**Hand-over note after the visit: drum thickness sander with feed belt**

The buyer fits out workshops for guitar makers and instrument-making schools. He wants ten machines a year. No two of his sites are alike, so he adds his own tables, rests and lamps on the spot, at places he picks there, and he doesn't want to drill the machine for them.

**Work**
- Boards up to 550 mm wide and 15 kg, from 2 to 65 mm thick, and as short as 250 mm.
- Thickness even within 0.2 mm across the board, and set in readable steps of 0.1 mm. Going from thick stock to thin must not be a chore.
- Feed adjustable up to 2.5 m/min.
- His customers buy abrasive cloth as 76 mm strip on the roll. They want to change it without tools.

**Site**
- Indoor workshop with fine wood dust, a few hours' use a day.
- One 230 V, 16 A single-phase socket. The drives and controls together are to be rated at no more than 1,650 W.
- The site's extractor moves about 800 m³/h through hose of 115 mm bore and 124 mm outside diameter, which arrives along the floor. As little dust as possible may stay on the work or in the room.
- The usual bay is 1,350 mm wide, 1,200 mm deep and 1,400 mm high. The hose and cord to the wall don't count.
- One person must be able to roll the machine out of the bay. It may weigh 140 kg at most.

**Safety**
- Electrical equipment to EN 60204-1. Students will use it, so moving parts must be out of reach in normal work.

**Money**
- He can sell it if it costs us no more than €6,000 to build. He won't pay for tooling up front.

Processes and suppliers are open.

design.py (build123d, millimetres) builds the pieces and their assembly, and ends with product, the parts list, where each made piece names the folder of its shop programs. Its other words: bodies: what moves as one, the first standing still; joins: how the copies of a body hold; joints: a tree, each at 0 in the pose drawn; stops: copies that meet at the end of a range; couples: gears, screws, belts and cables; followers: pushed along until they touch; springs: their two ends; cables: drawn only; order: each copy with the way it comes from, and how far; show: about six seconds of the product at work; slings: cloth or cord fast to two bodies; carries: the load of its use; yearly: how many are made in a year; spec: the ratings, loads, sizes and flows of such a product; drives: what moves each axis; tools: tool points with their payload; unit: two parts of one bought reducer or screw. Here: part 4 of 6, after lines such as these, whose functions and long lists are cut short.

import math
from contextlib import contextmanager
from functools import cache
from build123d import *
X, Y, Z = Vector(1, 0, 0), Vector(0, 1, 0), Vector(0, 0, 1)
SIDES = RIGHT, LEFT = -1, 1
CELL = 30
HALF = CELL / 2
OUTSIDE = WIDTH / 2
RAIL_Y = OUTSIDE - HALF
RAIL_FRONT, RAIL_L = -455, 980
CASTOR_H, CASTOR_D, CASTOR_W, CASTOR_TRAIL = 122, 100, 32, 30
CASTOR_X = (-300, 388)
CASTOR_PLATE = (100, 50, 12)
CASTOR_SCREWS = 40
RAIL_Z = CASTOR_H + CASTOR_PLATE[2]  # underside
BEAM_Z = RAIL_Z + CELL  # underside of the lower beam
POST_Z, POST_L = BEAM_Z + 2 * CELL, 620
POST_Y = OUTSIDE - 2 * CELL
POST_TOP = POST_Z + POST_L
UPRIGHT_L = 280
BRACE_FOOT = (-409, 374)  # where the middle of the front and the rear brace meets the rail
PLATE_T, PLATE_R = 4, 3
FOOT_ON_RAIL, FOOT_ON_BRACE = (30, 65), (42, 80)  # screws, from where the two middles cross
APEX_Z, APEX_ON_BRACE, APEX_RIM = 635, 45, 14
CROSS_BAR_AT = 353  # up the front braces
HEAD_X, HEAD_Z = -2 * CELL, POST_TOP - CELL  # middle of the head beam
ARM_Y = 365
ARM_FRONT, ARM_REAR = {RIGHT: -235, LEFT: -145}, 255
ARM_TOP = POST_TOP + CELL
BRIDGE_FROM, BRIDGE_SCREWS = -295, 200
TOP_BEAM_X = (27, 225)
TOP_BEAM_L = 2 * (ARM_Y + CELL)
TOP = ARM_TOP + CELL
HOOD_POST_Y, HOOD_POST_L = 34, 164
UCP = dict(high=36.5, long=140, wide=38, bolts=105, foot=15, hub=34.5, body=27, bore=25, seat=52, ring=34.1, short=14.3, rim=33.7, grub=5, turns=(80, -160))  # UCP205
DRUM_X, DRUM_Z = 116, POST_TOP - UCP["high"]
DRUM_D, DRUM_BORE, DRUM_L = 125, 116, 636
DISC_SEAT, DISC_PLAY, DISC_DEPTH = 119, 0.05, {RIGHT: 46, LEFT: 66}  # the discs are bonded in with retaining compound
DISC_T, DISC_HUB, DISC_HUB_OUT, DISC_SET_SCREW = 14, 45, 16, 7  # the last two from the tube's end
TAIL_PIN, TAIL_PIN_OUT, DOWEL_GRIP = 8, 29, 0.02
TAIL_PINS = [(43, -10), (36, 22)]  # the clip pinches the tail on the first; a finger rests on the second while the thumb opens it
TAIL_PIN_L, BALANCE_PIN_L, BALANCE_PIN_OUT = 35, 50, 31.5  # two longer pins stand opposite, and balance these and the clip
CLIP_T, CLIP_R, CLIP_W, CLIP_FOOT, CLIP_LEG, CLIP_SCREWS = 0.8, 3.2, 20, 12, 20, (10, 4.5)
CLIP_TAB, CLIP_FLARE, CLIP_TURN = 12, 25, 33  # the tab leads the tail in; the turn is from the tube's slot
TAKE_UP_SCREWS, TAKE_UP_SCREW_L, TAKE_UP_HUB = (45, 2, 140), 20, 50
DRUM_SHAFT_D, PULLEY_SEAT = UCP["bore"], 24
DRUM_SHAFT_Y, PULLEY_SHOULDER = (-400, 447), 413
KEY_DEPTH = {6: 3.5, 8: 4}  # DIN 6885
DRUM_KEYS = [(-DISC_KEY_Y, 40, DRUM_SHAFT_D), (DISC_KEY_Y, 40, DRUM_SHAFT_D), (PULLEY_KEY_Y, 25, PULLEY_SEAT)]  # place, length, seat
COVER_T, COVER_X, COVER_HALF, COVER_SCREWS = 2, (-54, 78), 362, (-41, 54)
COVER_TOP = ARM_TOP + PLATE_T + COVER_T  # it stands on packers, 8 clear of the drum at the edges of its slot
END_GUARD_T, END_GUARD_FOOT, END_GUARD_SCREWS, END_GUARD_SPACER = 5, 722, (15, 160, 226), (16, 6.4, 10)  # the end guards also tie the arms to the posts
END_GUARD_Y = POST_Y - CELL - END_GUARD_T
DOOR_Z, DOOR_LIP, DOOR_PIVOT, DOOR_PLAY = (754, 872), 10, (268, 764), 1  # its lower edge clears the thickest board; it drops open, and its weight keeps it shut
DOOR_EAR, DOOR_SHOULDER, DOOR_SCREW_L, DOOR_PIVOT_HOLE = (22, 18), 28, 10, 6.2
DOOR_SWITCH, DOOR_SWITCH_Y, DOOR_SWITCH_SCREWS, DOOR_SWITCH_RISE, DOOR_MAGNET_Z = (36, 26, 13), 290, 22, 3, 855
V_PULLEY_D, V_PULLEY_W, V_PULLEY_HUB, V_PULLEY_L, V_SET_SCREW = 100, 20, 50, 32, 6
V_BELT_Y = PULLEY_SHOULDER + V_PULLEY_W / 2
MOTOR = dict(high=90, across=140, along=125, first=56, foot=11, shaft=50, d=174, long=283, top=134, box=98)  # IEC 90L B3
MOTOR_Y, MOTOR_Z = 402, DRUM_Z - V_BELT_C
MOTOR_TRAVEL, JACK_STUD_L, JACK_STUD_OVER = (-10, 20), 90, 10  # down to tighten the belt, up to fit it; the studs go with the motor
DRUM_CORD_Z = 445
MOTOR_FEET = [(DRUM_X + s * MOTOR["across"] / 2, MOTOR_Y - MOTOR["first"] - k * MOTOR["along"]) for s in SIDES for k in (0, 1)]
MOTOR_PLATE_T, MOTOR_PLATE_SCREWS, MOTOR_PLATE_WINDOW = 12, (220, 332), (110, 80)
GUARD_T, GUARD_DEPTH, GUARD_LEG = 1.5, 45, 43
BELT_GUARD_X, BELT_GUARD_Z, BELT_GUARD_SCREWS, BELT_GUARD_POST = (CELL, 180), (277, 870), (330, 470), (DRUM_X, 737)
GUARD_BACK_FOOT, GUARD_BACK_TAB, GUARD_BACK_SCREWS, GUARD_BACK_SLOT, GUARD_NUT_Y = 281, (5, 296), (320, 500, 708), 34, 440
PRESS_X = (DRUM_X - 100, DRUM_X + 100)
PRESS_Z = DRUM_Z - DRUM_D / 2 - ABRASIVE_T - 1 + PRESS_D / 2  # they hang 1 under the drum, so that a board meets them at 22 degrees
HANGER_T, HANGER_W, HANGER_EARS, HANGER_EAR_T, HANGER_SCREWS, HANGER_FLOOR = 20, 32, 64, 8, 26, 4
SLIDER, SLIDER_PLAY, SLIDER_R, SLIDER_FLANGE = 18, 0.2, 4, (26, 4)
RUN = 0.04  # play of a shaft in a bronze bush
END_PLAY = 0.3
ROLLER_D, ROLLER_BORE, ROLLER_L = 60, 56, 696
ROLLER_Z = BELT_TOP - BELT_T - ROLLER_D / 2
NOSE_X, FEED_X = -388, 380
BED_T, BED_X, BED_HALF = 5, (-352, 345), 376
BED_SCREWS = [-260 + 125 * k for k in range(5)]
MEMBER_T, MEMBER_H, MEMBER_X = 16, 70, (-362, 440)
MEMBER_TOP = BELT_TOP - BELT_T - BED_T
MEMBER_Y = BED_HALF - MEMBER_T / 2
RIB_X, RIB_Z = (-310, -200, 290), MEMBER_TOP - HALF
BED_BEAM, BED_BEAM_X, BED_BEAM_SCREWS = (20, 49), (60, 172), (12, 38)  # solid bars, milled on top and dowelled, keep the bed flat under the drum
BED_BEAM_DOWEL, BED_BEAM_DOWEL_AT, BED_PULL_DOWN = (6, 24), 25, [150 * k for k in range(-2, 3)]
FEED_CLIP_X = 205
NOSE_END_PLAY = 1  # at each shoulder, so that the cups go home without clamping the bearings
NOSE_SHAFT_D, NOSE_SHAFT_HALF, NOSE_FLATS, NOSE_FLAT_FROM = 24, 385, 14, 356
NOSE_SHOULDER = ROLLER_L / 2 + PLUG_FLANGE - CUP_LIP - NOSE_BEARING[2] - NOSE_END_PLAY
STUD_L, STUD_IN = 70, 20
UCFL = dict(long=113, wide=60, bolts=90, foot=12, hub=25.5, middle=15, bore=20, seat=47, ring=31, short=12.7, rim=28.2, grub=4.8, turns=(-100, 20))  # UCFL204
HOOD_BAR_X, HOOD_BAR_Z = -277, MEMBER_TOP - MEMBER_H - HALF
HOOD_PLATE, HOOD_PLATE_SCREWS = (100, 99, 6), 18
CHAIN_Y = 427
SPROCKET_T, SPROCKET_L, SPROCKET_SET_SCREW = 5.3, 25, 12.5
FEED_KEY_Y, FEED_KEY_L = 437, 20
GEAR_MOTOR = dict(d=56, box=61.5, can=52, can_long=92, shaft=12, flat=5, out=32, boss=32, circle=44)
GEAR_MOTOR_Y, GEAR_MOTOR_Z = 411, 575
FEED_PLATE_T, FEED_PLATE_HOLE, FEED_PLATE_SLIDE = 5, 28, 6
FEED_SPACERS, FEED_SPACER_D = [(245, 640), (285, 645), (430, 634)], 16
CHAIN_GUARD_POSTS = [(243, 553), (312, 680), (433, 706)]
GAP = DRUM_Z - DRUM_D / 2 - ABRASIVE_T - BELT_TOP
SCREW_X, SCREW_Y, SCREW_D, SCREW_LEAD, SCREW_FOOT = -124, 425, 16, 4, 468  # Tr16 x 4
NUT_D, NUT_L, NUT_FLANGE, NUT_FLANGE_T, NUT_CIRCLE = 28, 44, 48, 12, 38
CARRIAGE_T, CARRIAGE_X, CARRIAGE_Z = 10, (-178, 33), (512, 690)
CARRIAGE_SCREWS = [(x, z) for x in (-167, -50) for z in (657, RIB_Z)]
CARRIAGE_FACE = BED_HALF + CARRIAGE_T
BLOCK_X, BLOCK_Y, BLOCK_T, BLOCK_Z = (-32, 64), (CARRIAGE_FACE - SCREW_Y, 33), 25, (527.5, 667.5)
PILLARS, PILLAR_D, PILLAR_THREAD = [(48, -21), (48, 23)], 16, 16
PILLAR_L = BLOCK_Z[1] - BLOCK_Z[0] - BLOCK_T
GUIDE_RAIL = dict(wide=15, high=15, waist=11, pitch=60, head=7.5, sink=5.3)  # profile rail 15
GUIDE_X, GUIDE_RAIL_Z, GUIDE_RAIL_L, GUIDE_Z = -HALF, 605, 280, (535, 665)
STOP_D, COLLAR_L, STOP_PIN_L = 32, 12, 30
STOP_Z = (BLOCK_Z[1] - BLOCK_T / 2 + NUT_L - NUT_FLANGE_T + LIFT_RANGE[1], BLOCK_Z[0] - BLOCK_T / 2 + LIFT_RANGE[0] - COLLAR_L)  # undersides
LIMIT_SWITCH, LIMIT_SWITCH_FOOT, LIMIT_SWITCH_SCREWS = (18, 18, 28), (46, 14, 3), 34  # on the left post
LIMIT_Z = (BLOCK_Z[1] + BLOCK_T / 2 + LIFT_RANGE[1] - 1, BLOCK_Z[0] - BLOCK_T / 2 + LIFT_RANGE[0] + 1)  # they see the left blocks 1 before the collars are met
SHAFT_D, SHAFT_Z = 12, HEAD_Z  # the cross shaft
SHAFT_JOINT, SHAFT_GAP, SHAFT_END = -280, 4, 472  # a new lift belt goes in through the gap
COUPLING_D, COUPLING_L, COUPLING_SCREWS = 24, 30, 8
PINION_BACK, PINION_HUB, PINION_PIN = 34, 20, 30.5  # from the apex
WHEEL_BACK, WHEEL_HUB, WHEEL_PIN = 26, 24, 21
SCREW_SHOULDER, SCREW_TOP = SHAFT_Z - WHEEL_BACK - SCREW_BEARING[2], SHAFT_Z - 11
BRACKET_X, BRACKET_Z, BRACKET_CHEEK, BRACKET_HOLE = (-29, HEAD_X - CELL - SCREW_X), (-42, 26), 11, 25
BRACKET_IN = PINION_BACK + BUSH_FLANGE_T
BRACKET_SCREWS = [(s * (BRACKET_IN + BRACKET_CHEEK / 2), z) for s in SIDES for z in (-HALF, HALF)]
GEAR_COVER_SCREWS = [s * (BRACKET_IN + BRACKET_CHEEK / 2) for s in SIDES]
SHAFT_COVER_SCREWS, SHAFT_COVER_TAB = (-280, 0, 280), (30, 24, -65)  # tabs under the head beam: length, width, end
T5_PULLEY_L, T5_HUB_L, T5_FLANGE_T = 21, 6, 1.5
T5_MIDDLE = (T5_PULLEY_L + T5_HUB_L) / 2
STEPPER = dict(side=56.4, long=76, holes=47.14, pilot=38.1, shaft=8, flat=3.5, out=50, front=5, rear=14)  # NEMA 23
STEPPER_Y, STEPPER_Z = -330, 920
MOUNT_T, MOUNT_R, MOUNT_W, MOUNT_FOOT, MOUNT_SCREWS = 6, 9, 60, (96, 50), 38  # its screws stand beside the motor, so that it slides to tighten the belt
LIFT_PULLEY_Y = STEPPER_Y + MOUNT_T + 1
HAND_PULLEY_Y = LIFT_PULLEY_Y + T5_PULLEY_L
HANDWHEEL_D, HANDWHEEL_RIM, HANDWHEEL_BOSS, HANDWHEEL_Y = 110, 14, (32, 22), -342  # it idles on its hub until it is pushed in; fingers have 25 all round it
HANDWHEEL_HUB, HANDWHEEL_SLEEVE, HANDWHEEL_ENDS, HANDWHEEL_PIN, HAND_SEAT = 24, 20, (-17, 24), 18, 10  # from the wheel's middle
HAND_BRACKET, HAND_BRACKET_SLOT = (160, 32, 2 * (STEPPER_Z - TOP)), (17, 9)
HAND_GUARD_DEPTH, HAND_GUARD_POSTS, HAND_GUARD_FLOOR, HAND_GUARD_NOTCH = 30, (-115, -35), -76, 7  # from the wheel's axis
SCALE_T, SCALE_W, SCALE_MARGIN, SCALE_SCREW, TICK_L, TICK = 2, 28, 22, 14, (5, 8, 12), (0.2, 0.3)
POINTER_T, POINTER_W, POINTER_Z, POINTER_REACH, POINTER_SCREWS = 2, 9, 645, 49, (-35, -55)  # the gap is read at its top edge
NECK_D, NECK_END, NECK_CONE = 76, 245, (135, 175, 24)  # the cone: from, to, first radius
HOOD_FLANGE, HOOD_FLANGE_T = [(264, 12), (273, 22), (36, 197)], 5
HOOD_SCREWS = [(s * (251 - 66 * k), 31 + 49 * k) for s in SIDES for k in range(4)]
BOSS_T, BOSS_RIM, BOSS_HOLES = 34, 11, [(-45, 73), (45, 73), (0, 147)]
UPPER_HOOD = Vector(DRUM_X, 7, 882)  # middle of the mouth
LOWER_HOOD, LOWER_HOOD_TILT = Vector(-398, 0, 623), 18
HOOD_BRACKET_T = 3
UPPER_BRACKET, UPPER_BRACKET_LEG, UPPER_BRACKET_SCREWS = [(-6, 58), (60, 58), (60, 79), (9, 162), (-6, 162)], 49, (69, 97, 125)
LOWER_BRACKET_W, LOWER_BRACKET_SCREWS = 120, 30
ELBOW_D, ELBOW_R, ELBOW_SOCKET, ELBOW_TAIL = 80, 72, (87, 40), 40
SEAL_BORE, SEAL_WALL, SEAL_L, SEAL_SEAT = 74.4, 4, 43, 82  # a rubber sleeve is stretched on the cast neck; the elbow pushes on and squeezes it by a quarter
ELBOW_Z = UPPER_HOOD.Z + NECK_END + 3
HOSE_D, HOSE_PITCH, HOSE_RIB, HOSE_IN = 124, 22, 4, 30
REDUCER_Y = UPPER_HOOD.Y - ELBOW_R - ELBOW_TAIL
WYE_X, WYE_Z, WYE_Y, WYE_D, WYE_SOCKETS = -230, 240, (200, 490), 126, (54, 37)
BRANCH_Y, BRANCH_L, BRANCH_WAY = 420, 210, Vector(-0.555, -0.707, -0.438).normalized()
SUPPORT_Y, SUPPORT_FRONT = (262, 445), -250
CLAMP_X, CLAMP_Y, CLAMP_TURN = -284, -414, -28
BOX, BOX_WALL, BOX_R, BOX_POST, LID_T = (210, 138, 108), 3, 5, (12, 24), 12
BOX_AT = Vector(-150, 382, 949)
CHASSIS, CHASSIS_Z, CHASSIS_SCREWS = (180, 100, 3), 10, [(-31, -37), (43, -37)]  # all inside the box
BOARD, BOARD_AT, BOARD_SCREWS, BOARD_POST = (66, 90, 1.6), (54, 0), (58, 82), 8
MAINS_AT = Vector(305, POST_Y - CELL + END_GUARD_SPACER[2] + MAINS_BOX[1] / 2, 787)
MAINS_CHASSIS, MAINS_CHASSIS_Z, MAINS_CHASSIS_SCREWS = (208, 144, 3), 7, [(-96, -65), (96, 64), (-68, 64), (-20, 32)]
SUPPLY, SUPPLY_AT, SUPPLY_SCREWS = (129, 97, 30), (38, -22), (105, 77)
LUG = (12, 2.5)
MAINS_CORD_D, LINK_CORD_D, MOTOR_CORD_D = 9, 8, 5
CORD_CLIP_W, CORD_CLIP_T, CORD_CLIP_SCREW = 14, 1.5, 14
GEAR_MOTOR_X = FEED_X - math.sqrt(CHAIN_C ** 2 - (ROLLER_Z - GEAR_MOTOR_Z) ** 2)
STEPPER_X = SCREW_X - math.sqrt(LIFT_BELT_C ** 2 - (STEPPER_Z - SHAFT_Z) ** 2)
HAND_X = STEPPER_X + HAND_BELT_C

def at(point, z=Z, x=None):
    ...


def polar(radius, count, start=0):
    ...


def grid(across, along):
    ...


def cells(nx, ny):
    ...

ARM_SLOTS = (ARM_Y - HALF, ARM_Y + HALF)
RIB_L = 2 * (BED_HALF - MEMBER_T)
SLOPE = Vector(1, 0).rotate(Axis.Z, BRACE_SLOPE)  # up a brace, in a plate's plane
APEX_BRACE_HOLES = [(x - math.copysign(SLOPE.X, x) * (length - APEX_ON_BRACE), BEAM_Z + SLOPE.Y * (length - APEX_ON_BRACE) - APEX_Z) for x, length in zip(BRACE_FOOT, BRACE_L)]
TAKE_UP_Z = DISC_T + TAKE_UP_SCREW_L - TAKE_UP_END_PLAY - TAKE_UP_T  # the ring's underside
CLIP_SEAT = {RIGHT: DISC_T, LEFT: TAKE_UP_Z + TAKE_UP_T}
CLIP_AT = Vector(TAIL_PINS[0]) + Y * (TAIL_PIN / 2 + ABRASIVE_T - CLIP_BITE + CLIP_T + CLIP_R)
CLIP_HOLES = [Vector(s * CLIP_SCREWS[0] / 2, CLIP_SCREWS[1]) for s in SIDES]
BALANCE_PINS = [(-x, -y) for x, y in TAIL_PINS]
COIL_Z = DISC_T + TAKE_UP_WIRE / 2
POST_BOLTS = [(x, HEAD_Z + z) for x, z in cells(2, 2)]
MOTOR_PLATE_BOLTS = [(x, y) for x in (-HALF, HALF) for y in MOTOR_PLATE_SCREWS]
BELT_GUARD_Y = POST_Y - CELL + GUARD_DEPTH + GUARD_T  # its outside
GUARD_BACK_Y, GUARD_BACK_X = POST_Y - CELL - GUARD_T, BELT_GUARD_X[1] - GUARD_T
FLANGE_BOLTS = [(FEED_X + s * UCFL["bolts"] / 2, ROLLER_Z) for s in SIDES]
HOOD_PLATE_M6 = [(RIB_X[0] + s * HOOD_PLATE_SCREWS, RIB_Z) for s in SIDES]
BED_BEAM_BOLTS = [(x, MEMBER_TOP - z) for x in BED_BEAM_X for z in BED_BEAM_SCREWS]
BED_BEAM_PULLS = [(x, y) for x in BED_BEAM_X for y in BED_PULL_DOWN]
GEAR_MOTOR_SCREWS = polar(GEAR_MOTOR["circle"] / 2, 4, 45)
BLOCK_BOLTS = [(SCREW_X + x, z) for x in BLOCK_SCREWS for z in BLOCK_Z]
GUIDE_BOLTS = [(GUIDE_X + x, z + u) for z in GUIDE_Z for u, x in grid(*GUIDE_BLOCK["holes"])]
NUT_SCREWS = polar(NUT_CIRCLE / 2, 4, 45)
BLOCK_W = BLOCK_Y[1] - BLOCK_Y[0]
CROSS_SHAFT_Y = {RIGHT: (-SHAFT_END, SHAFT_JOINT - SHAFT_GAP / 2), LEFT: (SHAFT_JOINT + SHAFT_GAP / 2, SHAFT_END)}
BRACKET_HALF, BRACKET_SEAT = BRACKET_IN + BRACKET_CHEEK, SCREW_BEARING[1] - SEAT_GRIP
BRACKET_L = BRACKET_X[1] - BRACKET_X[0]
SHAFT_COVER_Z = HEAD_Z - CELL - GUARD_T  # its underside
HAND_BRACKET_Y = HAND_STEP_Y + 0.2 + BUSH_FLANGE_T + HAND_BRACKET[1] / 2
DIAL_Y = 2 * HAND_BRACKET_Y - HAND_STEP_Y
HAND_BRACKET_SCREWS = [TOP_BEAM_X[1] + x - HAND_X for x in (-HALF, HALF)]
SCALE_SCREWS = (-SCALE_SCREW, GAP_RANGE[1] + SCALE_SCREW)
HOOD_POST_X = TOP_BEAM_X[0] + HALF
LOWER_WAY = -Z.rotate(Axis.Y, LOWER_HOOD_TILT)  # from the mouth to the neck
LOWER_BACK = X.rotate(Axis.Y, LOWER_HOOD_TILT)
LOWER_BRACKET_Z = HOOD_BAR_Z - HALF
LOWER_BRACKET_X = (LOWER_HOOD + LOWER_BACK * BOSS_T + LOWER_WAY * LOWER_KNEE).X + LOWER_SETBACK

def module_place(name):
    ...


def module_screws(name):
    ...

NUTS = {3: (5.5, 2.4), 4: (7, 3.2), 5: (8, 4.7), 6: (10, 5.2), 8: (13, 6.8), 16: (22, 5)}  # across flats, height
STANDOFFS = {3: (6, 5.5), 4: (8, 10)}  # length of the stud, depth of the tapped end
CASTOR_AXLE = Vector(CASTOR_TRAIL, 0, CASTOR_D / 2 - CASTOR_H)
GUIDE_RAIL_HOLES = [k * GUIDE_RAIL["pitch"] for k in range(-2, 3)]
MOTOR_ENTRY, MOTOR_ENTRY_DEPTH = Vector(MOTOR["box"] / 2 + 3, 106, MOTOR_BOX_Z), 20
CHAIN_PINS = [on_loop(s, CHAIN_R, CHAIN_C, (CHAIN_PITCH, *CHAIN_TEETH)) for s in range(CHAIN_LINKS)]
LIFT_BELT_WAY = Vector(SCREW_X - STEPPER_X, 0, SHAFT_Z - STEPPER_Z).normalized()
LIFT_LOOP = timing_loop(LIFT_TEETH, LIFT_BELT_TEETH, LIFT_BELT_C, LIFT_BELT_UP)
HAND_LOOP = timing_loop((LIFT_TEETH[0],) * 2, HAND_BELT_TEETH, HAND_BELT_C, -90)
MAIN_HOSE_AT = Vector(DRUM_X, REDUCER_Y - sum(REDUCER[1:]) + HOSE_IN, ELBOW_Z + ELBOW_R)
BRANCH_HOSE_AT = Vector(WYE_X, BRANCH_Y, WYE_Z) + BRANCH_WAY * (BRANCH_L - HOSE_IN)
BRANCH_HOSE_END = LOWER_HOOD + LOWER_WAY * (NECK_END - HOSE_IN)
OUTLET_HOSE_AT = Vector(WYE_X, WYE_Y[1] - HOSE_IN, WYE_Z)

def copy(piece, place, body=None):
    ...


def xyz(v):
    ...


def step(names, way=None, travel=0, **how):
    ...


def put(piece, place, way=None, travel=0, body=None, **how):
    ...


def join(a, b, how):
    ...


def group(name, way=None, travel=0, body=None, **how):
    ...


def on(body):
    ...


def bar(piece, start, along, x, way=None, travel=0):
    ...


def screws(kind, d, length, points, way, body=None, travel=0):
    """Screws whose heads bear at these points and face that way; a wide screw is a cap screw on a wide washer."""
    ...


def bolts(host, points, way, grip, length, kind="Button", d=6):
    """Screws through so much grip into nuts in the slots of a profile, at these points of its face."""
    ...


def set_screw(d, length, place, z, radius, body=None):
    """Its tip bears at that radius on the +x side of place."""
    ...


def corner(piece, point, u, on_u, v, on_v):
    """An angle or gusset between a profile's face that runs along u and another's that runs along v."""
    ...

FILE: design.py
def beside(s, x, y, z, t, turn=X):
    """The place of an upright plate, t thick, whose inside is y from the middle on side s."""
    return at((x, y + t if s == LEFT else -y, z), -Y, turn)


def side_points(s, y, points):
    return [Vector(x, s * y, z) for x, z in points]


def bearing_insert(name, unit, place, housing, turning, way, travel):
    """A housed bearing goes on as a whole; its two grub screws lock it to the shaft."""
    ring = place * Pos(0, 0, -unit["short"])
    step([housing, copy(name + " outer ring", place), copy(name + " inner ring", ring, turning)], way, travel)
    for turn in unit["turns"]:
        head = ring * Rot(0, 0, turn) * at((unit["bore"] / 2 + 5, 0, unit["ring"] - unit["grub"]), X)
        put("Set screw M6x5", head, body=turning, path=[xyz(Plane(head).z_dir * 4.4), xyz(Plane(place).z_dir * 8)])


def ball_bearing(name, place, outer_body, inner_body, way):
    rings = copy(name + " outer ring", place, outer_body), copy(name + " inner ring", place, inner_body)
    step(list(rings), way, 30)
    return rings


def cross_pin(middle, length, way, hub, body=None):
    join(put(f"Spring pin 3x{length}", at(middle + way * length / 2, way), way, length + 15, body), hub, "press")


def standoffs(d, length, points, way):
    step([copy(f"Standoff M{d}x{length}", at(p, way)) for p in points], way, STANDOFFS[d][0] + 3)


def clinch_nuts(d, points, way, sheet):
    nuts = [copy(f"Clinch nut M{d}", at(p, way)) for p in points]
    step(nuts, way, 10)
    for nut in nuts:
        join(nut, sheet, "press")


def cord_clip(d, seat, way, toward, host=None):
    """A clip on a face that looks that way, with its screw toward one side; gives the middle of its eye."""
    seat = Vector(seat)
    put(f"Cord clip {d}", at(seat, way, toward), way, 20)
    if host:
        bolts(host, [seat + toward * CORD_CLIP_SCREW], way, 2 * CORD_CLIP_T, 10)
    else:
        screws("Button", 6, 12, [seat + toward * CORD_CLIP_SCREW + way * 2 * CORD_CLIP_T], way)
    return seat + way * (d / 2 + CORD_CLIP_T)


# ---- Base, posts and braces. Screws in frame and drives, set screws, studs and castor stems go in with medium thread locker.
LOWER_BEAM = bar("Lower beam", (0, -OUTSIDE, BEAM_Z + CELL), Y, X)
RAILS, POSTS, UPRIGHTS, BRACES, CASTORS = {}, {}, {}, {}, {}
for s in SIDES:
    out = Y * s
    RAILS[s] = bar("Base rail", (RAIL_FRONT, s * RAIL_Y, RAIL_Z + HALF), X, Y, out, 50)
    put("Beam plate", beside(s, 0, OUTSIDE, BEAM_Z + CELL, PLATE_T), out, 20)
    screws("Button", 8, 20, side_points(s, OUTSIDE + PLATE_T, [(x, BEAM_Z + CELL + z) for x, z in cells(2, 2)]), out)
    bolts(RAILS[s], side_points(s, OUTSIDE, [(x, RAIL_Z + HALF) for x in (-HALF, HALF)]), out, PLATE_T, 12)
    for x in CASTOR_X:
        name, top = f"castor {len(CASTORS) + 1}", Vector(x, s * RAIL_Y, CASTOR_H)
        trail = Pos(top) * Rot(0, 0, 0 if x == CASTOR_X[0] else 180)
        CASTORS[name] = top, trail * at(CASTOR_AXLE, Y)
        put("Castor plate", Pos(top), -Z, 20)
        bolts(RAILS[s], [top + X * u * CASTOR_SCREWS + Z * CASTOR_PLATE[2] for u in SIDES], -Z, CASTOR_PLATE[2], 20)
        step([copy("Castor head", trail), copy("Castor fork", trail, name), copy("Castor wheel", CASTORS[name][1], name + " wheel")], -Z, 20)
    POSTS[s] = bar("Post", (0, s * POST_Y, POST_Z), Z, X, Z, 30)
    for x in (-HALF, HALF):
        corner("Gusset", (x, s * (POST_Y - CELL), POST_Z), -out, LOWER_BEAM, Z, POSTS[s])
    UPRIGHTS[s] = bar("Upright", (0, s * RAIL_Y, POST_TOP - UPRIGHT_L), Z, X, out, 40)
    for piece, x in zip(("Front brace", "Rear brace"), BRACE_FOOT):
        inward = X if x < 0 else -X
        up, face = inward * SLOPE.X + Z * SLOPE.Y, Z * SLOPE.X - inward * SLOPE.Y
        BRACES[s, piece] = bar(piece, (x, s * RAIL_Y, BEAM_Z), up, face, out, 40)
        cross = Vector(x, s * OUTSIDE, BEAM_Z) - up * (HALF / SLOPE.Y)
        put("Foot plate", at(cross + (out * PLATE_T if inward.cross(Z).Y * s < 0 else Vector()), inward.cross(Z), inward), out, 20)
        bolts(RAILS[s], [cross + inward * u for u in FOOT_ON_RAIL], out, PLATE_T, 12)
        bolts(BRACES[s, piece], [cross + up * u for u in FOOT_ON_BRACE], out, PLATE_T, 12)
    put("Apex plate", beside(s, 0, OUTSIDE, APEX_Z, PLATE_T), out, 20)
    bolts(POSTS[s], side_points(s, POST_Y + CELL, [(x, APEX_Z) for x in (-HALF, HALF)]), out, CELL + PLATE_T, 40)
    for piece, (x, z) in zip(("Front brace", "Rear brace"), APEX_BRACE_HOLES):
        bolts(BRACES[s, piece], side_points(s, OUTSIDE, [(x, APEX_Z + z)]), out, PLATE_T, 12)

BRACE_UP, BRACE_FACE = X * SLOPE.X + Z * SLOPE.Y, Z * SLOPE.X - X * SLOPE.Y
CROSS_BAR_SEAT = Vector(BRACE_FOOT[0], 0, BEAM_Z) + BRACE_UP * CROSS_BAR_AT + BRACE_FACE * HALF
CROSS_BAR = bar("Cross bar", CROSS_BAR_SEAT + BRACE_FACE * HALF - Y * OUTSIDE, Y, BRACE_UP, BRACE_FACE, 30)
for s in SIDES:
    corner("Angle", CROSS_BAR_SEAT + BRACE_UP * HALF + Y * s * RAIL_Y, BRACE_UP, BRACES[s, "Front brace"], BRACE_FACE, CROSS_BAR)
for y in SUPPORT_Y:
    bar("Duct support", (SUPPORT_FRONT, y, RAIL_Z + HALF), X, Y, -Z, 10)
    bolts(LOWER_BEAM, [(x, y, BEAM_Z) for x in (-HALF, HALF)], -Z, CELL, 40, "Wide")

# ---- On the posts: the back of the belt guard, and the ball rails, scale and limit switches of the bed
with group("guard back", -Y, 60):
    clinch_nuts(5, [(GUARD_BACK_X - GUARD_T, GUARD_NUT_Y, z) for z in BELT_GUARD_SCREWS], -X, put("Belt guard back", at((0, GUARD_BACK_Y, 0), Y, -X)))
bolts(POSTS[LEFT], [(HALF, POST_Y - CELL, z) for z in GUARD_BACK_SCREWS], -Y, GUARD_T, 10)
for s in SIDES:
    on_post = lambda z: at((GUIDE_X, s * (POST_Y - CELL), z), -Y * s, Z)
    put("Guide rail", on_post(GUIDE_RAIL_Z), -Y * s, 20)
    bolts(POSTS[s], [on_post(GUIDE_RAIL_Z + z).position for z in GUIDE_RAIL_HOLES], -Y * s, GUIDE_RAIL["high"] - GUIDE_RAIL["sink"], 16, "Cap", 4)
    for z in GUIDE_Z:
        put("Guide carriage", on_post(z), Z, GUIDE_RAIL_L, "bed")
SCALE_AT = at((CELL, HALF - POST_Y, POINTER_Z + GAP), X, -Y)
put("Gap scale", SCALE_AT, X, 10)
bolts(POSTS[RIGHT], [SCALE_AT.position - Z * z for z in SCALE_SCREWS], X, SCALE_T, 10)
LIMITS = [Vector(-CELL, POST_Y - HALF, z) for z in LIMIT_Z]
for seat in LIMITS:
    put("Limit switch", at(seat, -X, Z), -X, 10)
    bolts(POSTS[LEFT], [seat + Z * u * LIMIT_SWITCH_SCREWS / 2 for u in SIDES], -X, LIMIT_SWITCH_FOOT[2], 10, d=4)

# ---- Drum motor, on four studs that tighten its belt; each is jammed in its foot and in the plate between two nuts
MOTOR_AT = at((DRUM_X, MOTOR_Y, MOTOR_Z), Y, -X)
MOTOR_SOLE = MOTOR_Z - MOTOR["high"]
with group("drum motor", -Y, 70):
    put("Motor plate", Pos(0, 0, POST_Z))
    step([copy("Jack stud", Pos(x, y, MOTOR_SOLE + MOTOR["foot"] + JACK_STUD_OVER)) for x, y in MOTOR_FEET], Z, JACK_STUD_L)
    for z, way in ((POST_Z - NUTS[8][1], -Z), (POST_Z + MOTOR_PLATE_T, Z), (MOTOR_SOLE - NUTS[8][1], Z)):
        step([copy("Nut M8", Pos(x, y, z)) for x, y in MOTOR_FEET], way, 50)
    step([copy("Drum motor", MOTOR_AT), copy("Drum motor cowl", MOTOR_AT), copy("Drum motor rotor", MOTOR_AT, "drum rotor")], Z, 60)
    put("Gland", MOTOR_AT * at(MOTOR_ENTRY, X), -X, 15)
    for x, y in MOTOR_FEET:
        put("Nut M8", Pos(x, y, MOTOR_SOLE + MOTOR["foot"]) * Rot(0, 0, 30), path=[[0, 0, JACK_STUD_OVER + 1], [math.copysign(25, x - DRUM_X), 0, 0]])
bolts(LOWER_BEAM, [(x, y, POST_Z) for x, y in MOTOR_PLATE_BOLTS], Z, MOTOR_PLATE_T, 20)
DRUM_CORD_EYE = cord_clip(MAINS_CORD_D, (-CELL, POST_Y - HALF, DRUM_CORD_Z), -X, -Z, POSTS[LEFT])


def v_pulley(z, body):
    place = at((DRUM_X, PULLEY_SHOULDER + V_PULLEY_L, z), -Y, Z)
    put("V pulley", place, Y, 40, body)
    set_screw(6, 10, place, V_SET_SCREW, PULLEY_SEAT / 2 + 3, body)


v_pulley(MOTOR_Z, "drum rotor")


# ---- Carriages, and the conveyor: it is built on its left side member, and lowered between them
def roller_end(x, s, turn=Z):
    return at((x, s * ROLLER_L / 2, ROLLER_Z), Y * s, turn)


def side_member(s):
    """What is screwed to the ribs and the bed beams from one side."""
    out = Y * s
    screws("Button", 8, 30, side_points(s, BED_HALF, [(x, RIB_Z) for x in RIB_X[1:]] + BED_BEAM_BOLTS), out)
    put("Hood plate", beside(s, MEMBER_X[0], BED_HALF, MEMBER_TOP, HOOD_PLATE[2]), out, 20)
    screws("Button", 8, 35, side_points(s, BED_HALF + HOOD_PLATE[2], [(RIB_X[0], RIB_Z)]), out)
    screws("Button", 6, 16, side_points(s, BED_HALF + HOOD_PLATE[2], HOOD_PLATE_M6), out)


def roller_seats(s):
    out, flat = Y * s, Vector(NOSE_X, s * MEMBER_Y, ROLLER_Z)
    screws("Sunk", 5, 16, [(x, s * MEMBER_Y, MEMBER_TOP + BED_T) for x in BED_SCREWS], Z)
    seat = at((FEED_X, s * BED_HALF, ROLLER_Z), out, X)
    bearing_insert("Flange unit", UCFL, at((FEED_X, s * (BED_HALF + UCFL["middle"]), ROLLER_Z), out, Z), copy("Flange unit", seat), "feed roller", out, 75)
    screws("Cap", 10, 25, side_points(s, BED_HALF + UCFL["foot"], FLANGE_BOLTS), out)
    put("Nut M8", at(flat + X * NOSE_FLATS / 2, X, Z), out, 30)  # the stud and its two nuts tighten and track the belt
    put("Take-up stud", at((MEMBER_X[0] + STUD_IN - STUD_L, s * MEMBER_Y, ROLLER_Z), -X), -X, STUD_L + 5)
    put("Nut M8", at(flat - X * NOSE_FLATS / 2, -X, Z), -X, 25)


def carriage(s):
    out, screw_body = Y * s, "right screw" if s == RIGHT else "left screw"
    block = lambda z: at((SCREW_X, s * SCREW_Y, z), Z * s, X)
    point = lambda x, y, z: Vector(SCREW_X + x, s * (SCREW_Y + y), z)
    under, top = BLOCK_Z[1] - BLOCK_T / 2, BLOCK_Z[1] + BLOCK_T / 2
    with group(f"carriage {s + 2}", -out, 90, "bed"):
        put("Right carriage plate" if s == RIGHT else "Left carriage plate", beside(s, 0, BED_HALF, CARRIAGE_Z[0], CARRIAGE_T))
        with group(screw_body + " and blocks", out, 80):
            put("Carriage block", block(BLOCK_Z[1]))
            step([copy("Lift nut", Pos(point(0, 0, under))), copy("Lift screw", Pos(point(0, 0, SCREW_FOOT)), screw_body)], -Z, 160)
            screws("Cap", 5, 20, [point(x, y, under - NUT_FLANGE_T) for x, y in NUT_SCREWS], -Z)
            step([copy("Carriage pillar", Pos(point(x, y, under - PILLAR_L))) for x, y in PILLARS], -Z, 20)
            screws("Button", 8, 35, [point(x, y, top) for x, y in PILLARS], Z)
            put("Carriage block", block(BLOCK_Z[0]), -Z, 80)
            screws("Button", 8, 35, [point(x, y, BLOCK_Z[0] - BLOCK_T / 2) for x, y in PILLARS], -Z)
            for z, way in zip(STOP_Z, (Z, -Z)):
                collar = put("Stop collar", Pos(point(0, 0, z)), way, 80, screw_body)
                cross_pin(point(0, 0, z + COLLAR_L / 2), STOP_PIN_L, -X, collar, screw_body)
        screws("Cap", 6, 80, side_points(s, CARRIAGE_FACE + BLOCK_W, BLOCK_BOLTS), out)
    screws("Sunk", 5, 16, side_points(s, BED_HALF, GUIDE_BOLTS), -out, "bed")


for s in SIDES:
    carriage(s)
POINTER_AT = Vector(CARRIAGE_X[1], -BED_HALF - CARRIAGE_T / 2, POINTER_Z)
put("Pointer", at(POINTER_AT, X, Y), X, 10, "bed")
screws("Button", 4, 10, [POINTER_AT + Vector(POINTER_T, 0, z) for z in POINTER_SCREWS], X, "bed")

GEAR_MOTOR_AT = at((GEAR_MOTOR_X, GEAR_MOTOR_Y, GEAR_MOTOR_Z), Y, X)
CHAIN_AT = at((GEAR_MOTOR_X, CHAIN_Y, GEAR_MOTOR_Z), Y, Vector(FEED_X - GEAR_MOTOR_X, 0, ROLLER_Z - GEAR_MOTOR_Z))
MOTOR_GAP = Plane(CHAIN_AT).from_local_coords(CHAIN_PINS[-3]) - CHAIN_AT.position  # toward a roller of the chain, from each sprocket's middle
ROLLER_GAP = Plane(CHAIN_AT).from_local_coords(CHAIN_PINS[21]) - Vector(FEED_X, CHAIN_Y, ROLLER_Z)
NOSE_AT, FEED_AT = at((NOSE_X, 0, ROLLER_Z), Y, X), at((FEED_X, 0, ROLLER_Z), Y, X)
HOOD_BAR_AT = Vector(HOOD_BAR_X, -BED_HALF, HOOD_BAR_Z)

with group("conveyor", Z, 400, "bed"):
    put("Side member", Pos(0, MEMBER_Y, ROLLER_Z))
    for x in RIB_X:
        bar("Bed rib", (x, -RIB_L / 2, RIB_Z), Y, X, -Y, 20)
    for x in BED_BEAM_X:
        with group(f"bed beam at {x}", -Y, 20):
            beam = put("Bed beam", Pos(x, 0, MEMBER_TOP))
            for s in SIDES:
                join(put("Beam dowel", at((x, s * (RIB_L - BED_BEAM_DOWEL[1]) / 2, MEMBER_TOP - BED_BEAM_DOWEL_AT), Y * s), Y * s, 20), beam, "press")
    side_member(LEFT)
    put("Bed plate", Pos(0, 0, MEMBER_TOP), Z, 20)
    screws("Sunk", 5, 16, [(x, y, MEMBER_TOP + BED_T) for x, y in BED_BEAM_PULLS], Z)
    with group("feed roller", -Y, 120, "feed roller"):
        tube = put("Roller tube", FEED_AT)
        for s, piece in zip(SIDES, ("Idle journal", "Drive journal")):
            join(put(piece, roller_end(FEED_X, s, ROLLER_GAP), Y * s, 25), tube, "press")
    with group("nose roller", -X, 70):
        shaft = put("Nose shaft", NOSE_AT)
        tube = put("Roller tube", NOSE_AT, Y, 780, "nose roller")
        for s in SIDES:
            with group(f"cup {s + 2}", Y * s, 60):
                cup = put("Bearing cup", roller_end(NOSE_X, s), body="nose roller")
                outer, inner = ball_bearing("Nose bearing", at((NOSE_X, s * (NOSE_SHOULDER + NOSE_END_PLAY), ROLLER_Z), Y * s), "nose roller", "bed", -Y * s)
            for pair in ((cup, tube), (outer, cup), (inner, shaft)):
                join(*pair, "press")
    roller_seats(LEFT)
    put("Feed belt", NOSE_AT, -Y, 780)
    put("Side member", Pos(0, -MEMBER_Y, ROLLER_Z), -Y, 70)
    side_member(RIGHT)
    roller_seats(RIGHT)
    HOOD_BAR = bar("Hood bar", HOOD_BAR_AT, Y, X, -Z, 40)
    for s in SIDES:
        screws("Button", 8, 20, side_points(s, BED_HALF + HOOD_PLATE[2], [(HOOD_BAR_X, HOOD_BAR_Z)]), Y * s)

    step([copy("Feed motor spacer", at(p, Y)) for p in side_points(LEFT, BED_HALF, FEED_SPACERS)], Y, 10)
    with group("feed motor", Y, 180):
        put("Feed motor plate", beside(LEFT, GEAR_MOTOR_X, GEAR_MOTOR_Y, GEAR_MOTOR_Z, FEED_PLATE_T))
        step([copy("Feed gearbox", GEAR_MOTOR_AT), copy("Feed motor", GEAR_MOTOR_AT), copy("Feed motor shaft", at(GEAR_MOTOR_AT.position, Y, MOTOR_GAP), "feed rotor")], -Y, 40)
        screws("Button", 5, 12, [GEAR_MOTOR_AT.position + Vector(x, FEED_PLATE_T, z) for x, z in GEAR_MOTOR_SCREWS], Y)
        place = at(CHAIN_AT.position, Y, MOTOR_GAP)
        put("Motor sprocket", place, Y, 35, "feed rotor")
        set_screw(6, 8, place, SPROCKET_SET_SCREW, GEAR_MOTOR["flat"], "feed rotor")
    screws("Button", 8, 55, side_points(LEFT, GEAR_MOTOR_Y + FEED_PLATE_T, FEED_SPACERS), Y)
    place = at((FEED_X, CHAIN_Y, ROLLER_Z), Y, ROLLER_GAP)
    put("Key 6x6x20", place * at((UCFL["bore"] / 2 - KEY_DEPTH[6], 0, FEED_KEY_Y - CHAIN_Y), X, Z), ROLLER_GAP, 10, "feed roller")
    put("Roller sprocket", place, Y, 35, "feed roller")
    set_screw(6, 10, place, SPROCKET_SET_SCREW, UCFL["bore"] / 2 + 6 - KEY_DEPTH[6], "feed roller")
    put("Chain", CHAIN_AT, in_place="wound")
    FEED_CORD_EYE = cord_clip(MOTOR_CORD_D, (FEED_CLIP_X, MEMBER_Y, MEMBER_TOP - MEMBER_H), -Z, -X)
    posts_y = GEAR_MOTOR_Y + FEED_PLATE_T
    standoffs(4, GUARD_DEPTH, side_points(LEFT, posts_y, CHAIN_GUARD_POSTS), Y)
    put("Chain guard", beside(LEFT, GEAR_MOTOR_X, posts_y + GUARD_DEPTH, GEAR_MOTOR_Z, GUARD_T), Y, 50)
    screws("Button", 4, 8, side_points(LEFT, posts_y + GUARD_DEPTH + GUARD_T, CHAIN_GUARD_POSTS), Y)
for s in SIDES:
    screws("Button", 8, 25, side_points(s, CARRIAGE_FACE, CARRIAGE_SCREWS), Y * s, "bed", 75)

# ---- Head: built on the bench, and lowered over the lift screws
DRUM_AT = at((DRUM_X, 0, DRUM_Z), Y, Z)
ARMS, PRESSES = {}, dict(zip(("front", "rear"), PRESS_X))


def drum_end(s):
    return at((DRUM_X, s * (DRUM_L / 2 - DISC_DEPTH[s]), DRUM_Z), Y * s, Z)


def abrasive_clip(s, carrier):
    """A clip, its two pins and their two counterweights, on the disc or ring that carries them."""
    seat = drum_end(s) * Pos(0, 0, CLIP_SEAT[s]) * Rot(0, 0, CLIP_TURN)
    for piece, points, z in (("Tail pin", TAIL_PINS, TAIL_PIN_OUT - TAIL_PIN_L), ("Balance pin", BALANCE_PINS, BALANCE_PIN_OUT - BALANCE_PIN_L)):
        for x, y in points:
            join(put(piece, seat * Pos(x, y, z), Y * s, 25), carrier, "press")
    put("Abrasive clip", seat * Pos(CLIP_AT), Y * s, 35)
    screws("Button", 4, 6, [(seat * Pos(CLIP_AT + p + Z * CLIP_T)).position for p in CLIP_HOLES], Y * s)


def drum_key(z, length, seat):
    put(f"Key 8x7x{length}", DRUM_AT * at((seat / 2 - KEY_DEPTH[8], 0, z), X, Z), Z, 10)


def apex(s):
    return Vector(SCREW_X, s * SCREW_Y, SHAFT_Z)


with group("head", Z, 130):
    HEAD_BEAM = bar("Head beam", (HEAD_X, -OUTSIDE, HEAD_Z), Y, X)
    for s, piece in zip(SIDES, ("Right arm", "Left arm")):
        ARMS[s] = bar(piece, (ARM_FRONT[s], s * ARM_Y, POST_TOP + HALF), X, Y, Z, 20)
        bolts(ARMS[s], [(HEAD_X + x, s * (ARM_Y + y), POST_TOP) for x, y in cells(2, 2)], -Z, 2 * CELL, 70, "Wide")
        for x in (-HALF, HALF):
            corner("Angle", (HEAD_X + x, s * (ARM_Y + CELL), POST_TOP), Y * s, HEAD_BEAM, Z, ARMS[s])
    bridge = bar("Bridge beam", (HEAD_X + HALF, BRIDGE_FROM, POST_TOP + HALF), Y, X, Z, 40)
    bolts(bridge, [(HEAD_X + x, y, POST_TOP) for x, y in grid(CELL, 2 * BRIDGE_SCREWS)], -Z, 2 * CELL, 70, "Wide")
    TOP_BEAMS = [bar("Top beam", (x, -TOP_BEAM_L / 2, ARM_TOP + HALF), Y, X, Z, 20) for x in TOP_BEAM_X]
    for s in SIDES:
        bolts(ARMS[s], [(x + u * HALF, s * ARM_SLOTS[0], ARM_TOP) for x in TOP_BEAM_X for u in SIDES], Z, CELL, 40, "Wide")

    with group("drum", -Z, 90, "drum"):
        put("Drum shaft", DRUM_AT)
        drum_key(*DRUM_KEYS[0])
        drum_key(*DRUM_KEYS[1])
        tube = put("Drum tube", DRUM_AT, Y, 780)
        for s in SIDES:
            with group(f"disc {s + 2}", Y * s, 200):
                disc = put("Drum disc" if s == RIGHT else "Take-up disc", drum_end(s))
                if s == RIGHT:
                    abrasive_clip(s, disc)
                else:
                    put("Take-up spring", drum_end(s) * Pos(0, 0, COIL_Z), Y, 80)
                    put("Take-up bush", drum_end(s) * Pos(0, 0, TAKE_UP_Z), Y, 70, "take-up")
                    with group("take-up ring", Y, 70, "take-up"):
                        abrasive_clip(s, put("Take-up ring", drum_end(s) * Pos(0, 0, TAKE_UP_Z)))
                    step([copy(f"Shoulder screw 8x{TAKE_UP_SCREW_L}", drum_end(s) * Pos(x, y, DISC_T)) for x, y in polar(*TAKE_UP_SCREWS)], Y, 40)
            join(disc, tube, "glue")
            set_screw(6, 8, drum_end(s), DISC_DEPTH[s] + DISC_SET_SCREW, DRUM_SHAFT_D / 2 + 7 - KEY_DEPTH[8])
        join(put("Abrasive", DRUM_AT, in_place="wound"), tube, "linked")  # wound on in a helix, and held by its two pinched tails
        for s in SIDES:
            with on("frame"):
                housing = copy("Pillow block", at((DRUM_X, s * ARM_SLOTS[1], POST_TOP), -Z, X))
                bearing_insert("Pillow block", UCP, at((DRUM_X, s * ARM_SLOTS[1], DRUM_Z), -Y * s, -Z), housing, "drum", Y * s, 90)
    for s in SIDES:
        bolts(ARMS[s], [(DRUM_X + u * UCP["bolts"] / 2, s * ARM_SLOTS[1], POST_TOP) for u in SIDES], -Z, UCP["foot"], 25, "Washer", 8)  # M8 is the most that slot 8 takes

    for name, x in PRESSES.items():
        with group(name + " pressure roller", -Z, 110):
            put("Pressure roller", at((x, 0, PRESS_Z), Y), body=name + " roller")
            for s in SIDES:
                place = at((x, s * (ARM_SLOTS[0] - HANGER_T / 2), PRESS_Z), Y * s, -X * s)
                put("Roller bush", place * Pos(0, 0, -END_PLAY), Y * s, 30, name + " press")
                with group(f"{name} hanger {s + 2}", Y * s, 30):
                    put("Roller hanger", place)
                    put("Roller spring", Pos(x, s * ARM_SLOTS[0], PRESS_Z + SLIDER / 2), -Z, 70)
        for s in SIDES:
            bolts(ARMS[s], [(x + u * HANGER_SCREWS, s * ARM_SLOTS[0], POST_TOP) for u in SIDES], -Z, HANGER_EAR_T, 16)

    for s, piece in zip(SIDES, ("End guard", "Drive end guard")):
        seats = side_points(s, ARM_Y + CELL, [(x, POST_TOP + HALF) for x in END_GUARD_SCREWS])
        step([copy("Spacer sleeve", at(p, Y * s)) for p in seats], Y * s, 10)
        with group(piece.lower(), Y * s, 60):
            clinch_nuts(6, side_points(s, END_GUARD_Y, POST_BOLTS), -Y * s, put(piece, beside(s, 0, END_GUARD_Y, 0, END_GUARD_T)))
        bolts(ARMS[s], seats, Y * s, END_GUARD_SPACER[2] + END_GUARD_T, 25, "Washer")
    with on("drum"):
        drum_key(*DRUM_KEYS[2])
        v_pulley(DRUM_Z, "drum")

    step([copy("Cover packer", Pos(DRUM_X, s * ARM_SLOTS[0], ARM_TOP)) for s in SIDES], Z, 40)
    put("Drum cover", at((DRUM_X, 0, COVER_TOP), -Z, X), Z, 130)
    for s in SIDES:
        bolts(ARMS[s], [(DRUM_X + x, s * ARM_SLOTS[0], ARM_TOP) for x in COVER_SCREWS], Z, COVER_TOP - ARM_TOP, 12)
        with group(f"gear bracket {s + 2}", -X, 30):
            bracket = put("Gear bracket", Pos(apex(s)))
            outer, _ = ball_bearing("Screw bearing", Pos(SCREW_X, s * SCREW_Y, SCREW_SHOULDER), "frame", "right screw" if s == RIGHT else "left screw", Z)
            join(outer, bracket, "press")
            for u in SIDES:
                join(put("Flanged bush", at(apex(s) + Y * u * BRACKET_IN, -Y * u), -Y * u, 15), bracket, "press")
        bolts(HEAD_BEAM, [apex(s) + Vector(BRACKET_X[1], y, z) for y, z in BRACKET_SCREWS], -X, BRACKET_L, 70, "Cap")

for s in SIDES:
    put("Head plate", beside(s, -CELL, OUTSIDE, HEAD_Z, PLATE_T), Y * s, 20)
    screws("Button", 8, 20, side_points(s, OUTSIDE + PLATE_T, [(HEAD_X + x, HEAD_Z + z) for x, z in cells(2, 2)]), Y * s)
    screws("Cap", 6, 110, side_points(s, OUTSIDE + PLATE_T, POST_BOLTS), Y * s)  # through plate, upright and post into the end guard
DOOR_MAGNET, DOOR_SWITCH_AT = Vector(ARM_REAR + COVER_T, DOOR_SWITCH_Y, DOOR_MAGNET_Z), Vector(ARM_REAR, DOOR_SWITCH_Y, TOP - HALF)
with group("door", X, 60, "door"):
    put("Drum door", at((ARM_REAR, 0, DOOR_Z[0]), X, Y))
    put("Door magnet", at(DOOR_MAGNET, X, Y), X, 20)
    screws("Button", 4, 20, [DOOR_MAGNET + Vector(DOOR_SWITCH[2], u * DOOR_SWITCH_SCREWS / 2, 0) for u in SIDES], X)
    step([copy("Lock nut M4", at(DOOR_MAGNET + Vector(-COVER_T, u * DOOR_SWITCH_SCREWS / 2, 0), -X)) for u in SIDES], -X, 12)
for s in SIDES:
    pivot, = side_points(s, END_GUARD_Y, [DOOR_PIVOT])
    put(f"Shoulder screw 8x{DOOR_SCREW_L}", at(pivot, -Y * s), -Y * s, 25)
    put("Nut M6", at(pivot + Y * s * END_GUARD_T, Y * s), Y * s, 12)
put("Door switch", at(DOOR_SWITCH_AT, X, Y), X, 20)
bolts(TOP_BEAMS[1], [DOOR_SWITCH_AT + Y * u * DOOR_SWITCH_SCREWS / 2 for u in SIDES], X, DOOR_SWITCH[2], 20, d=4)
DOOR_CORD_EYE = cord_clip(MOTOR_CORD_D, (ARM_REAR, ARM_Y, TOP - HALF + CORD_CLIP_SCREW), X, -Z, TOP_BEAMS[1])
put("V belt", at((DRUM_X, V_BELT_Y, MOTOR_Z), Y, Z), in_place="wound")  # this belt and the timing belts are endless, and are laid over their pulleys from the side
standoffs(4, GUARD_DEPTH, side_points(LEFT, POST_Y - CELL, [BELT_GUARD_POST]), Y)
put("Belt guard", at((0, BELT_GUARD_Y, 0), -Y, X), Z, BELT_GUARD_Z[1] - BELT_GUARD_Z[0] + 20)
screws("Button", 4, 8, side_points(LEFT, BELT_GUARD_Y, [BELT_GUARD_POST]), Y)
screws("Button", 5, 8, [(BELT_GUARD_X[1], GUARD_NUT_Y, z) for z in BELT_GUARD_SCREWS], X)


# ---- Lift drive
def groove(place, angle):
    return Plane(place * Rot(0, 0, angle)).x_dir


def timing_pulley(piece, x, y, z, toward, body, way=Y, travel=50):
    place = at((x, y, z), Y, toward)
    put(piece, place, way, travel, body)
    return place


STEPPER_AT = at((STEPPER_X, STEPPER_Y, STEPPER_Z), Y, Z)

LIFT_BELT_AT = at((STEPPER_X, LIFT_PULLEY_Y + T5_MIDDLE, STEPPER_Z), Y, LIFT_BELT_WAY)
HAND_BELT_AT = at((STEPPER_X, HAND_PULLEY_Y + T5_MIDDLE, STEPPER_Z), Y, X)
PINIONS = {}
for s, body in zip(SIDES, ("right screw", "left screw")):
    wheel = put("Bevel wheel", at(apex(s), Z, -Y), Z, 70, body)
    cross_pin(apex(s) - Z * WHEEL_PIN, WHEEL_HUB, -X, wheel, body)
    PINIONS[s] = put("Bevel pinion", at(apex(s), Y, -Z), body="cross shaft", path=[[0, 0, 8], [-50, 0, 0]])
COLLAR_AT = at(apex(LEFT) - Y * (BRACKET_HALF + 0.2), -Y, -X)
COUPLING_AT = at((SCREW_X, SHAFT_JOINT - COUPLING_L / 2, SHAFT_Z), Y, -X)
with on("cross shaft"):
    put("Long cross shaft", at((SCREW_X, CROSS_SHAFT_Y[LEFT][0], SHAFT_Z), Y, -X), Y, 790)
    put("Shaft collar", COLLAR_AT, path=[[0, -665, 0], [-40, 0, 0]])
    set_screw(5, 6, COLLAR_AT, COLLAR_L / 2, (SHAFT_D - RUN) / 2)
    put("Coupling", COUPLING_AT, -Y, 20)
    set_screw(5, 6, COUPLING_AT, COUPLING_L / 2 + COUPLING_SCREWS, (SHAFT_D - RUN) / 2)
place = timing_pulley("Timing pulley 20", SCREW_X, LIFT_PULLEY_Y, SHAFT_Z, groove(LIFT_BELT_AT, LIFT_LOOP["groove"]), "cross shaft", -X)
put("Short cross shaft", at((SCREW_X, CROSS_SHAFT_Y[RIGHT][0], SHAFT_Z), Y, -X), -Y, 200, "cross shaft")
set_screw(4, 6, place, T5_HUB_L / 2, (SHAFT_D - RUN) / 2, "cross shaft")
set_screw(5, 6, COUPLING_AT, COUPLING_L / 2 - COUPLING_SCREWS, (SHAFT_D - RUN) / 2, "cross shaft")
for s in SIDES:
    cross_pin(apex(s) - Y * PINION_PIN, PINION_HUB, -X, PINIONS[s], "cross shaft")
    put("Gear cover", at(apex(s) + X * (BRACKET_X[0] - GUARD_T), X, Y), -X, 80)
    screws("Button", 4, 8, [apex(s) + Vector(BRACKET_X[0] - GUARD_T, y, 0) for y in GEAR_COVER_SCREWS], -X)

put("Lift motor mount", at((STEPPER_X, STEPPER_Y + MOUNT_T, STEPPER_Z), -Y, X), Z, 20)
bolts(ARMS[RIGHT], [(STEPPER_X + u * MOUNT_SCREWS, -y, ARM_TOP) for y in ARM_SLOTS for u in SIDES], Z, MOUNT_T, 12)
step([copy("Lift motor", STEPPER_AT), copy("Lift motor shaft", STEPPER_AT, "lift rotor")], -Y, 60)
screws("Cap", 5, 10, [STEPPER_AT.position + Vector(x, -STEPPER["front"], z) for x, z in grid(STEPPER["holes"], STEPPER["holes"])], -Y)
for y in (LIFT_PULLEY_Y, HAND_PULLEY_Y):
    set_screw(4, 6, timing_pulley("Timing pulley 16", STEPPER_X, y, STEPPER_Z, Z, "lift rotor"), T5_HUB_L / 2, STEPPER["flat"], "lift rotor")
put("Lift belt", LIFT_BELT_AT, in_place="wound")
put("Cross shaft cover", Pos(0, 0, SHAFT_COVER_Z), -X, 90)
bolts(HEAD_BEAM, [(HEAD_X - HALF, y, HEAD_Z - CELL) for y in SHAFT_COVER_SCREWS], -Z, GUARD_T, 10)

with group("handwheel", Z, 70):
    bracket = put("Handwheel bracket", Pos(HAND_X, HAND_BRACKET_Y, STEPPER_Z))
    for u in SIDES:
        join(put("Flanged bush", at((HAND_X, HAND_BRACKET_Y + u * HAND_BRACKET[1] / 2, STEPPER_Z), Y * u), Y * u, 15), bracket, "press")
    put("Handwheel shaft", at((HAND_X, DIAL_Y + COLLAR_L, STEPPER_Z), -Y, Z), Y, 135, "handwheel")
    place = at((HAND_X, DIAL_Y, STEPPER_Z), Y, Z)
    put("Lift dial", place, Y, 20, "handwheel")
    set_screw(5, 6, place, COLLAR_L / 2, (SHAFT_D - RUN) / 2, "handwheel")
    place = timing_pulley("Handwheel pulley", HAND_X, HAND_PULLEY_Y, STEPPER_Z, groove(HAND_BELT_AT, HAND_LOOP["groove"]), "handwheel", -Y, 90)
    set_screw(4, 6, place, T5_HUB_L / 2, HAND_SEAT / 2, "handwheel")
bolts(TOP_BEAMS[1], [(HAND_X + x, HAND_BRACKET_Y, TOP) for x in HAND_BRACKET_SCREWS], Z, HAND_BRACKET[2], 40, "Wide")
put("Handwheel belt", HAND_BELT_AT, in_place="wound")
HAND_FACE = Vector(HAND_X, HAND_BRACKET_Y - HAND_BRACKET[1] / 2, STEPPER_Z)
HAND_GUARD_AT = HAND_FACE - Y * (HAND_GUARD_DEPTH + GUARD_T)
standoffs(4, HAND_GUARD_DEPTH, [HAND_FACE + X * x for x in HAND_GUARD_POSTS], -Y)
put("Handwheel belt guard", at(HAND_GUARD_AT, Y, X), -Y, 90)
screws("Button", 4, 8, [HAND_GUARD_AT + X * x for x in HAND_GUARD_POSTS], -Y)
HANDWHEEL_AT = at((HAND_X, HANDWHEEL_Y, STEPPER_Z), Y, Z)
step([hub := copy("Handwheel hub", HANDWHEEL_AT, "handwheel"), copy("Handwheel", HANDWHEEL_AT, "handwheel rim")], -Y, 50)
cross_pin(HANDWHEEL_AT.position + Y * HANDWHEEL_PIN, HANDWHEEL_HUB, Z, hub, "handwheel")


# ---- Hoods and ducts
def hood(mouth, along, face):
    """Two halves, screwed together from the side of the plain one, which faces that way; gives the plane of the tapped one."""
    halves = [Plane(origin=mouth, z_dir=way, x_dir=along.cross(way)) for way in (-face, face)]
    put("Tapped hood half", halves[0].location)
    put("Plain hood half", halves[1].location, face, 20)
    screws("Cap", 4, 16, [halves[1].from_local_coords((x, y, HOOD_FLANGE_T)) for x, y in HOOD_SCREWS], face)
    step([copy("Lock nut M4", halves[0].location * Pos(x, y, HOOD_FLANGE_T)) for x, y in HOOD_SCREWS], -face, 12)
    return halves[0]


join(put("Hood gasket", at((DRUM_X, UPPER_HOOD.Y, COVER_TOP), Z, Y), Z, 40), "Drum cover-1", "glue")
HOOD_POST = bar("Hood post", (HOOD_POST_X, HOOD_POST_Y, TOP), Z, X, Z, 20)
corner("Gusset", (HOOD_POST_X, HOOD_POST_Y + HALF, TOP), Y, TOP_BEAMS[0], Z, HOOD_POST)
with group("upper hood", Z, 60):
    front = hood(UPPER_HOOD, Z, X)
    put("Upper hood bracket", front.location * Pos(0, 0, BOSS_T), -X, 20)
    screws("Button", 6, 12, [front.from_local_coords((x, y, BOSS_T + HOOD_BRACKET_T)) for x, y in BOSS_HOLES[1:]], -X)
    screws("Button", 6, 12, [front.from_local_coords((*BOSS_HOLES[0], BOSS_T))], -X)  # it shuts the third hole
bolts(HOOD_POST, [(HOOD_POST_X, HOOD_POST_Y - HALF, UPPER_HOOD.Z + z) for z in UPPER_BRACKET_SCREWS], -Y, HOOD_BRACKET_T, 10)

with on("bed"):
    with group("lower hood", -Z, 40):
        back = hood(LOWER_HOOD, LOWER_WAY, -LOWER_BACK)
        put("Lower hood bracket", at((LOWER_BRACKET_X, 0, LOWER_BRACKET_Z), -Z, X), LOWER_BACK, 20)
        screws("Button", 6, 12, [back.from_local_coords((x, y, BOSS_T + HOOD_BRACKET_T)) for x, y in BOSS_HOLES], LOWER_BACK)
    bolts(HOOD_BAR, [(HOOD_BAR_X, s * LOWER_BRACKET_SCREWS, LOWER_BRACKET_Z) for s in SIDES], -Z, HOOD_BRACKET_T, 10)
    CLAMP_AT = Pos(CLAMP_X, CLAMP_Y, MEMBER_TOP + BED_T) * Rot(0, 0, CLAMP_TURN)
    step([copy(piece, CLAMP_AT) for piece in ("Bar clamp", "Clamp pad")], -Y, 50)

ELBOW_AT = Pos(DRUM_X, UPPER_HOOD.Y, ELBOW_Z)
join(put("Neck seal", Pos(UPPER_HOOD + Z * (NECK_END - SEAL_L)), Z, 50), "Tapped hood half-1", "glue")
join(put("Elbow", ELBOW_AT, Z, 45), "Neck seal-1", "press")
join(put("Reducer", at((DRUM_X, REDUCER_Y, ELBOW_Z + ELBOW_R), -Y), -Y, 25), "Elbow-1", "glue")
with group("wye", -Y, 120):
    put("Wye", at((WYE_X, WYE_Y[0], WYE_Z), Y, BRANCH_WAY - Y * BRANCH_WAY.Y))
    for y in SUPPORT_Y:
        join(put("Duct clip", at((WYE_X, y, WYE_Z), Y, -Z), in_place="opened"), "Wye-1", "clamp")
screws("Wide", 6, 40, [(WYE_X, y, RAIL_Z) for y in SUPPORT_Y], -Z)
put("Main hose", Pos(MAIN_HOSE_AT), in_place="threaded")
put("Outlet hose", Pos(OUTLET_HOSE_AT), Y, 40)
put("Branch hose", Pos(BRANCH_HOSE_AT), body="bed", in_place="threaded")  # its upper end rides with the bed, its lower end is pushed tight on the wye, and it flexes between them
for pair in (("Main hose-1", "Reducer-1"), ("Main hose-1", "Wye-1"), ("Outlet hose-1", "Wye-1")):
    join(*pair, "glue")
join(put("Hose clip", at(BRANCH_HOSE_END + LOWER_WAY * HOSE_IN / 2, LOWER_WAY, Y), body="bed", in_place="opened"), "Branch hose-1", "clamp")

# ---- Control box and mains box. The screws that pass through their walls are bedded in silicone sealant.
BOX_PLANE, MAINS_PLANE = Plane(origin=BOX_AT, z_dir=X, x_dir=Y), Plane(origin=MAINS_AT)
IN_BOX, IN_MAINS = BOX_PLANE.location, MAINS_PLANE.location
CHASSIS_TOP, MAINS_CHASSIS_TOP = CHASSIS_Z + CHASSIS[2], MAINS_CHASSIS_Z + MAINS_CHASSIS[2]
BOARD_Z = CHASSIS_TOP + BOARD_POST
SUPPLY_PLACE = Pos(*SUPPLY_AT, 0) * Rot(0, 0, 180)


def in_box(plane, points, z):
    return [plane.from_local_coords((p.X, p.Y, z)) for p in map(Vector, points)]


def glands(box, places, wall, opening):
    for place in places:
        out = Plane(box * place).z_dir
        put("Gland", box * place, out, 15)
        put("Gland nut", box * place * Pos(0, 0, -wall - NUTS[16][1]), path=[xyz(-out * 20), xyz(opening * BOX[2])])


def modules(plane, names, z):
    for name in names:
        put(name, plane.location * Pos(0, 0, z) * module_place(name), plane.z_dir, 65)
        screws("Pan", 3, 6, in_box(plane, module_screws(name), z + LUG[1]), plane.z_dir)
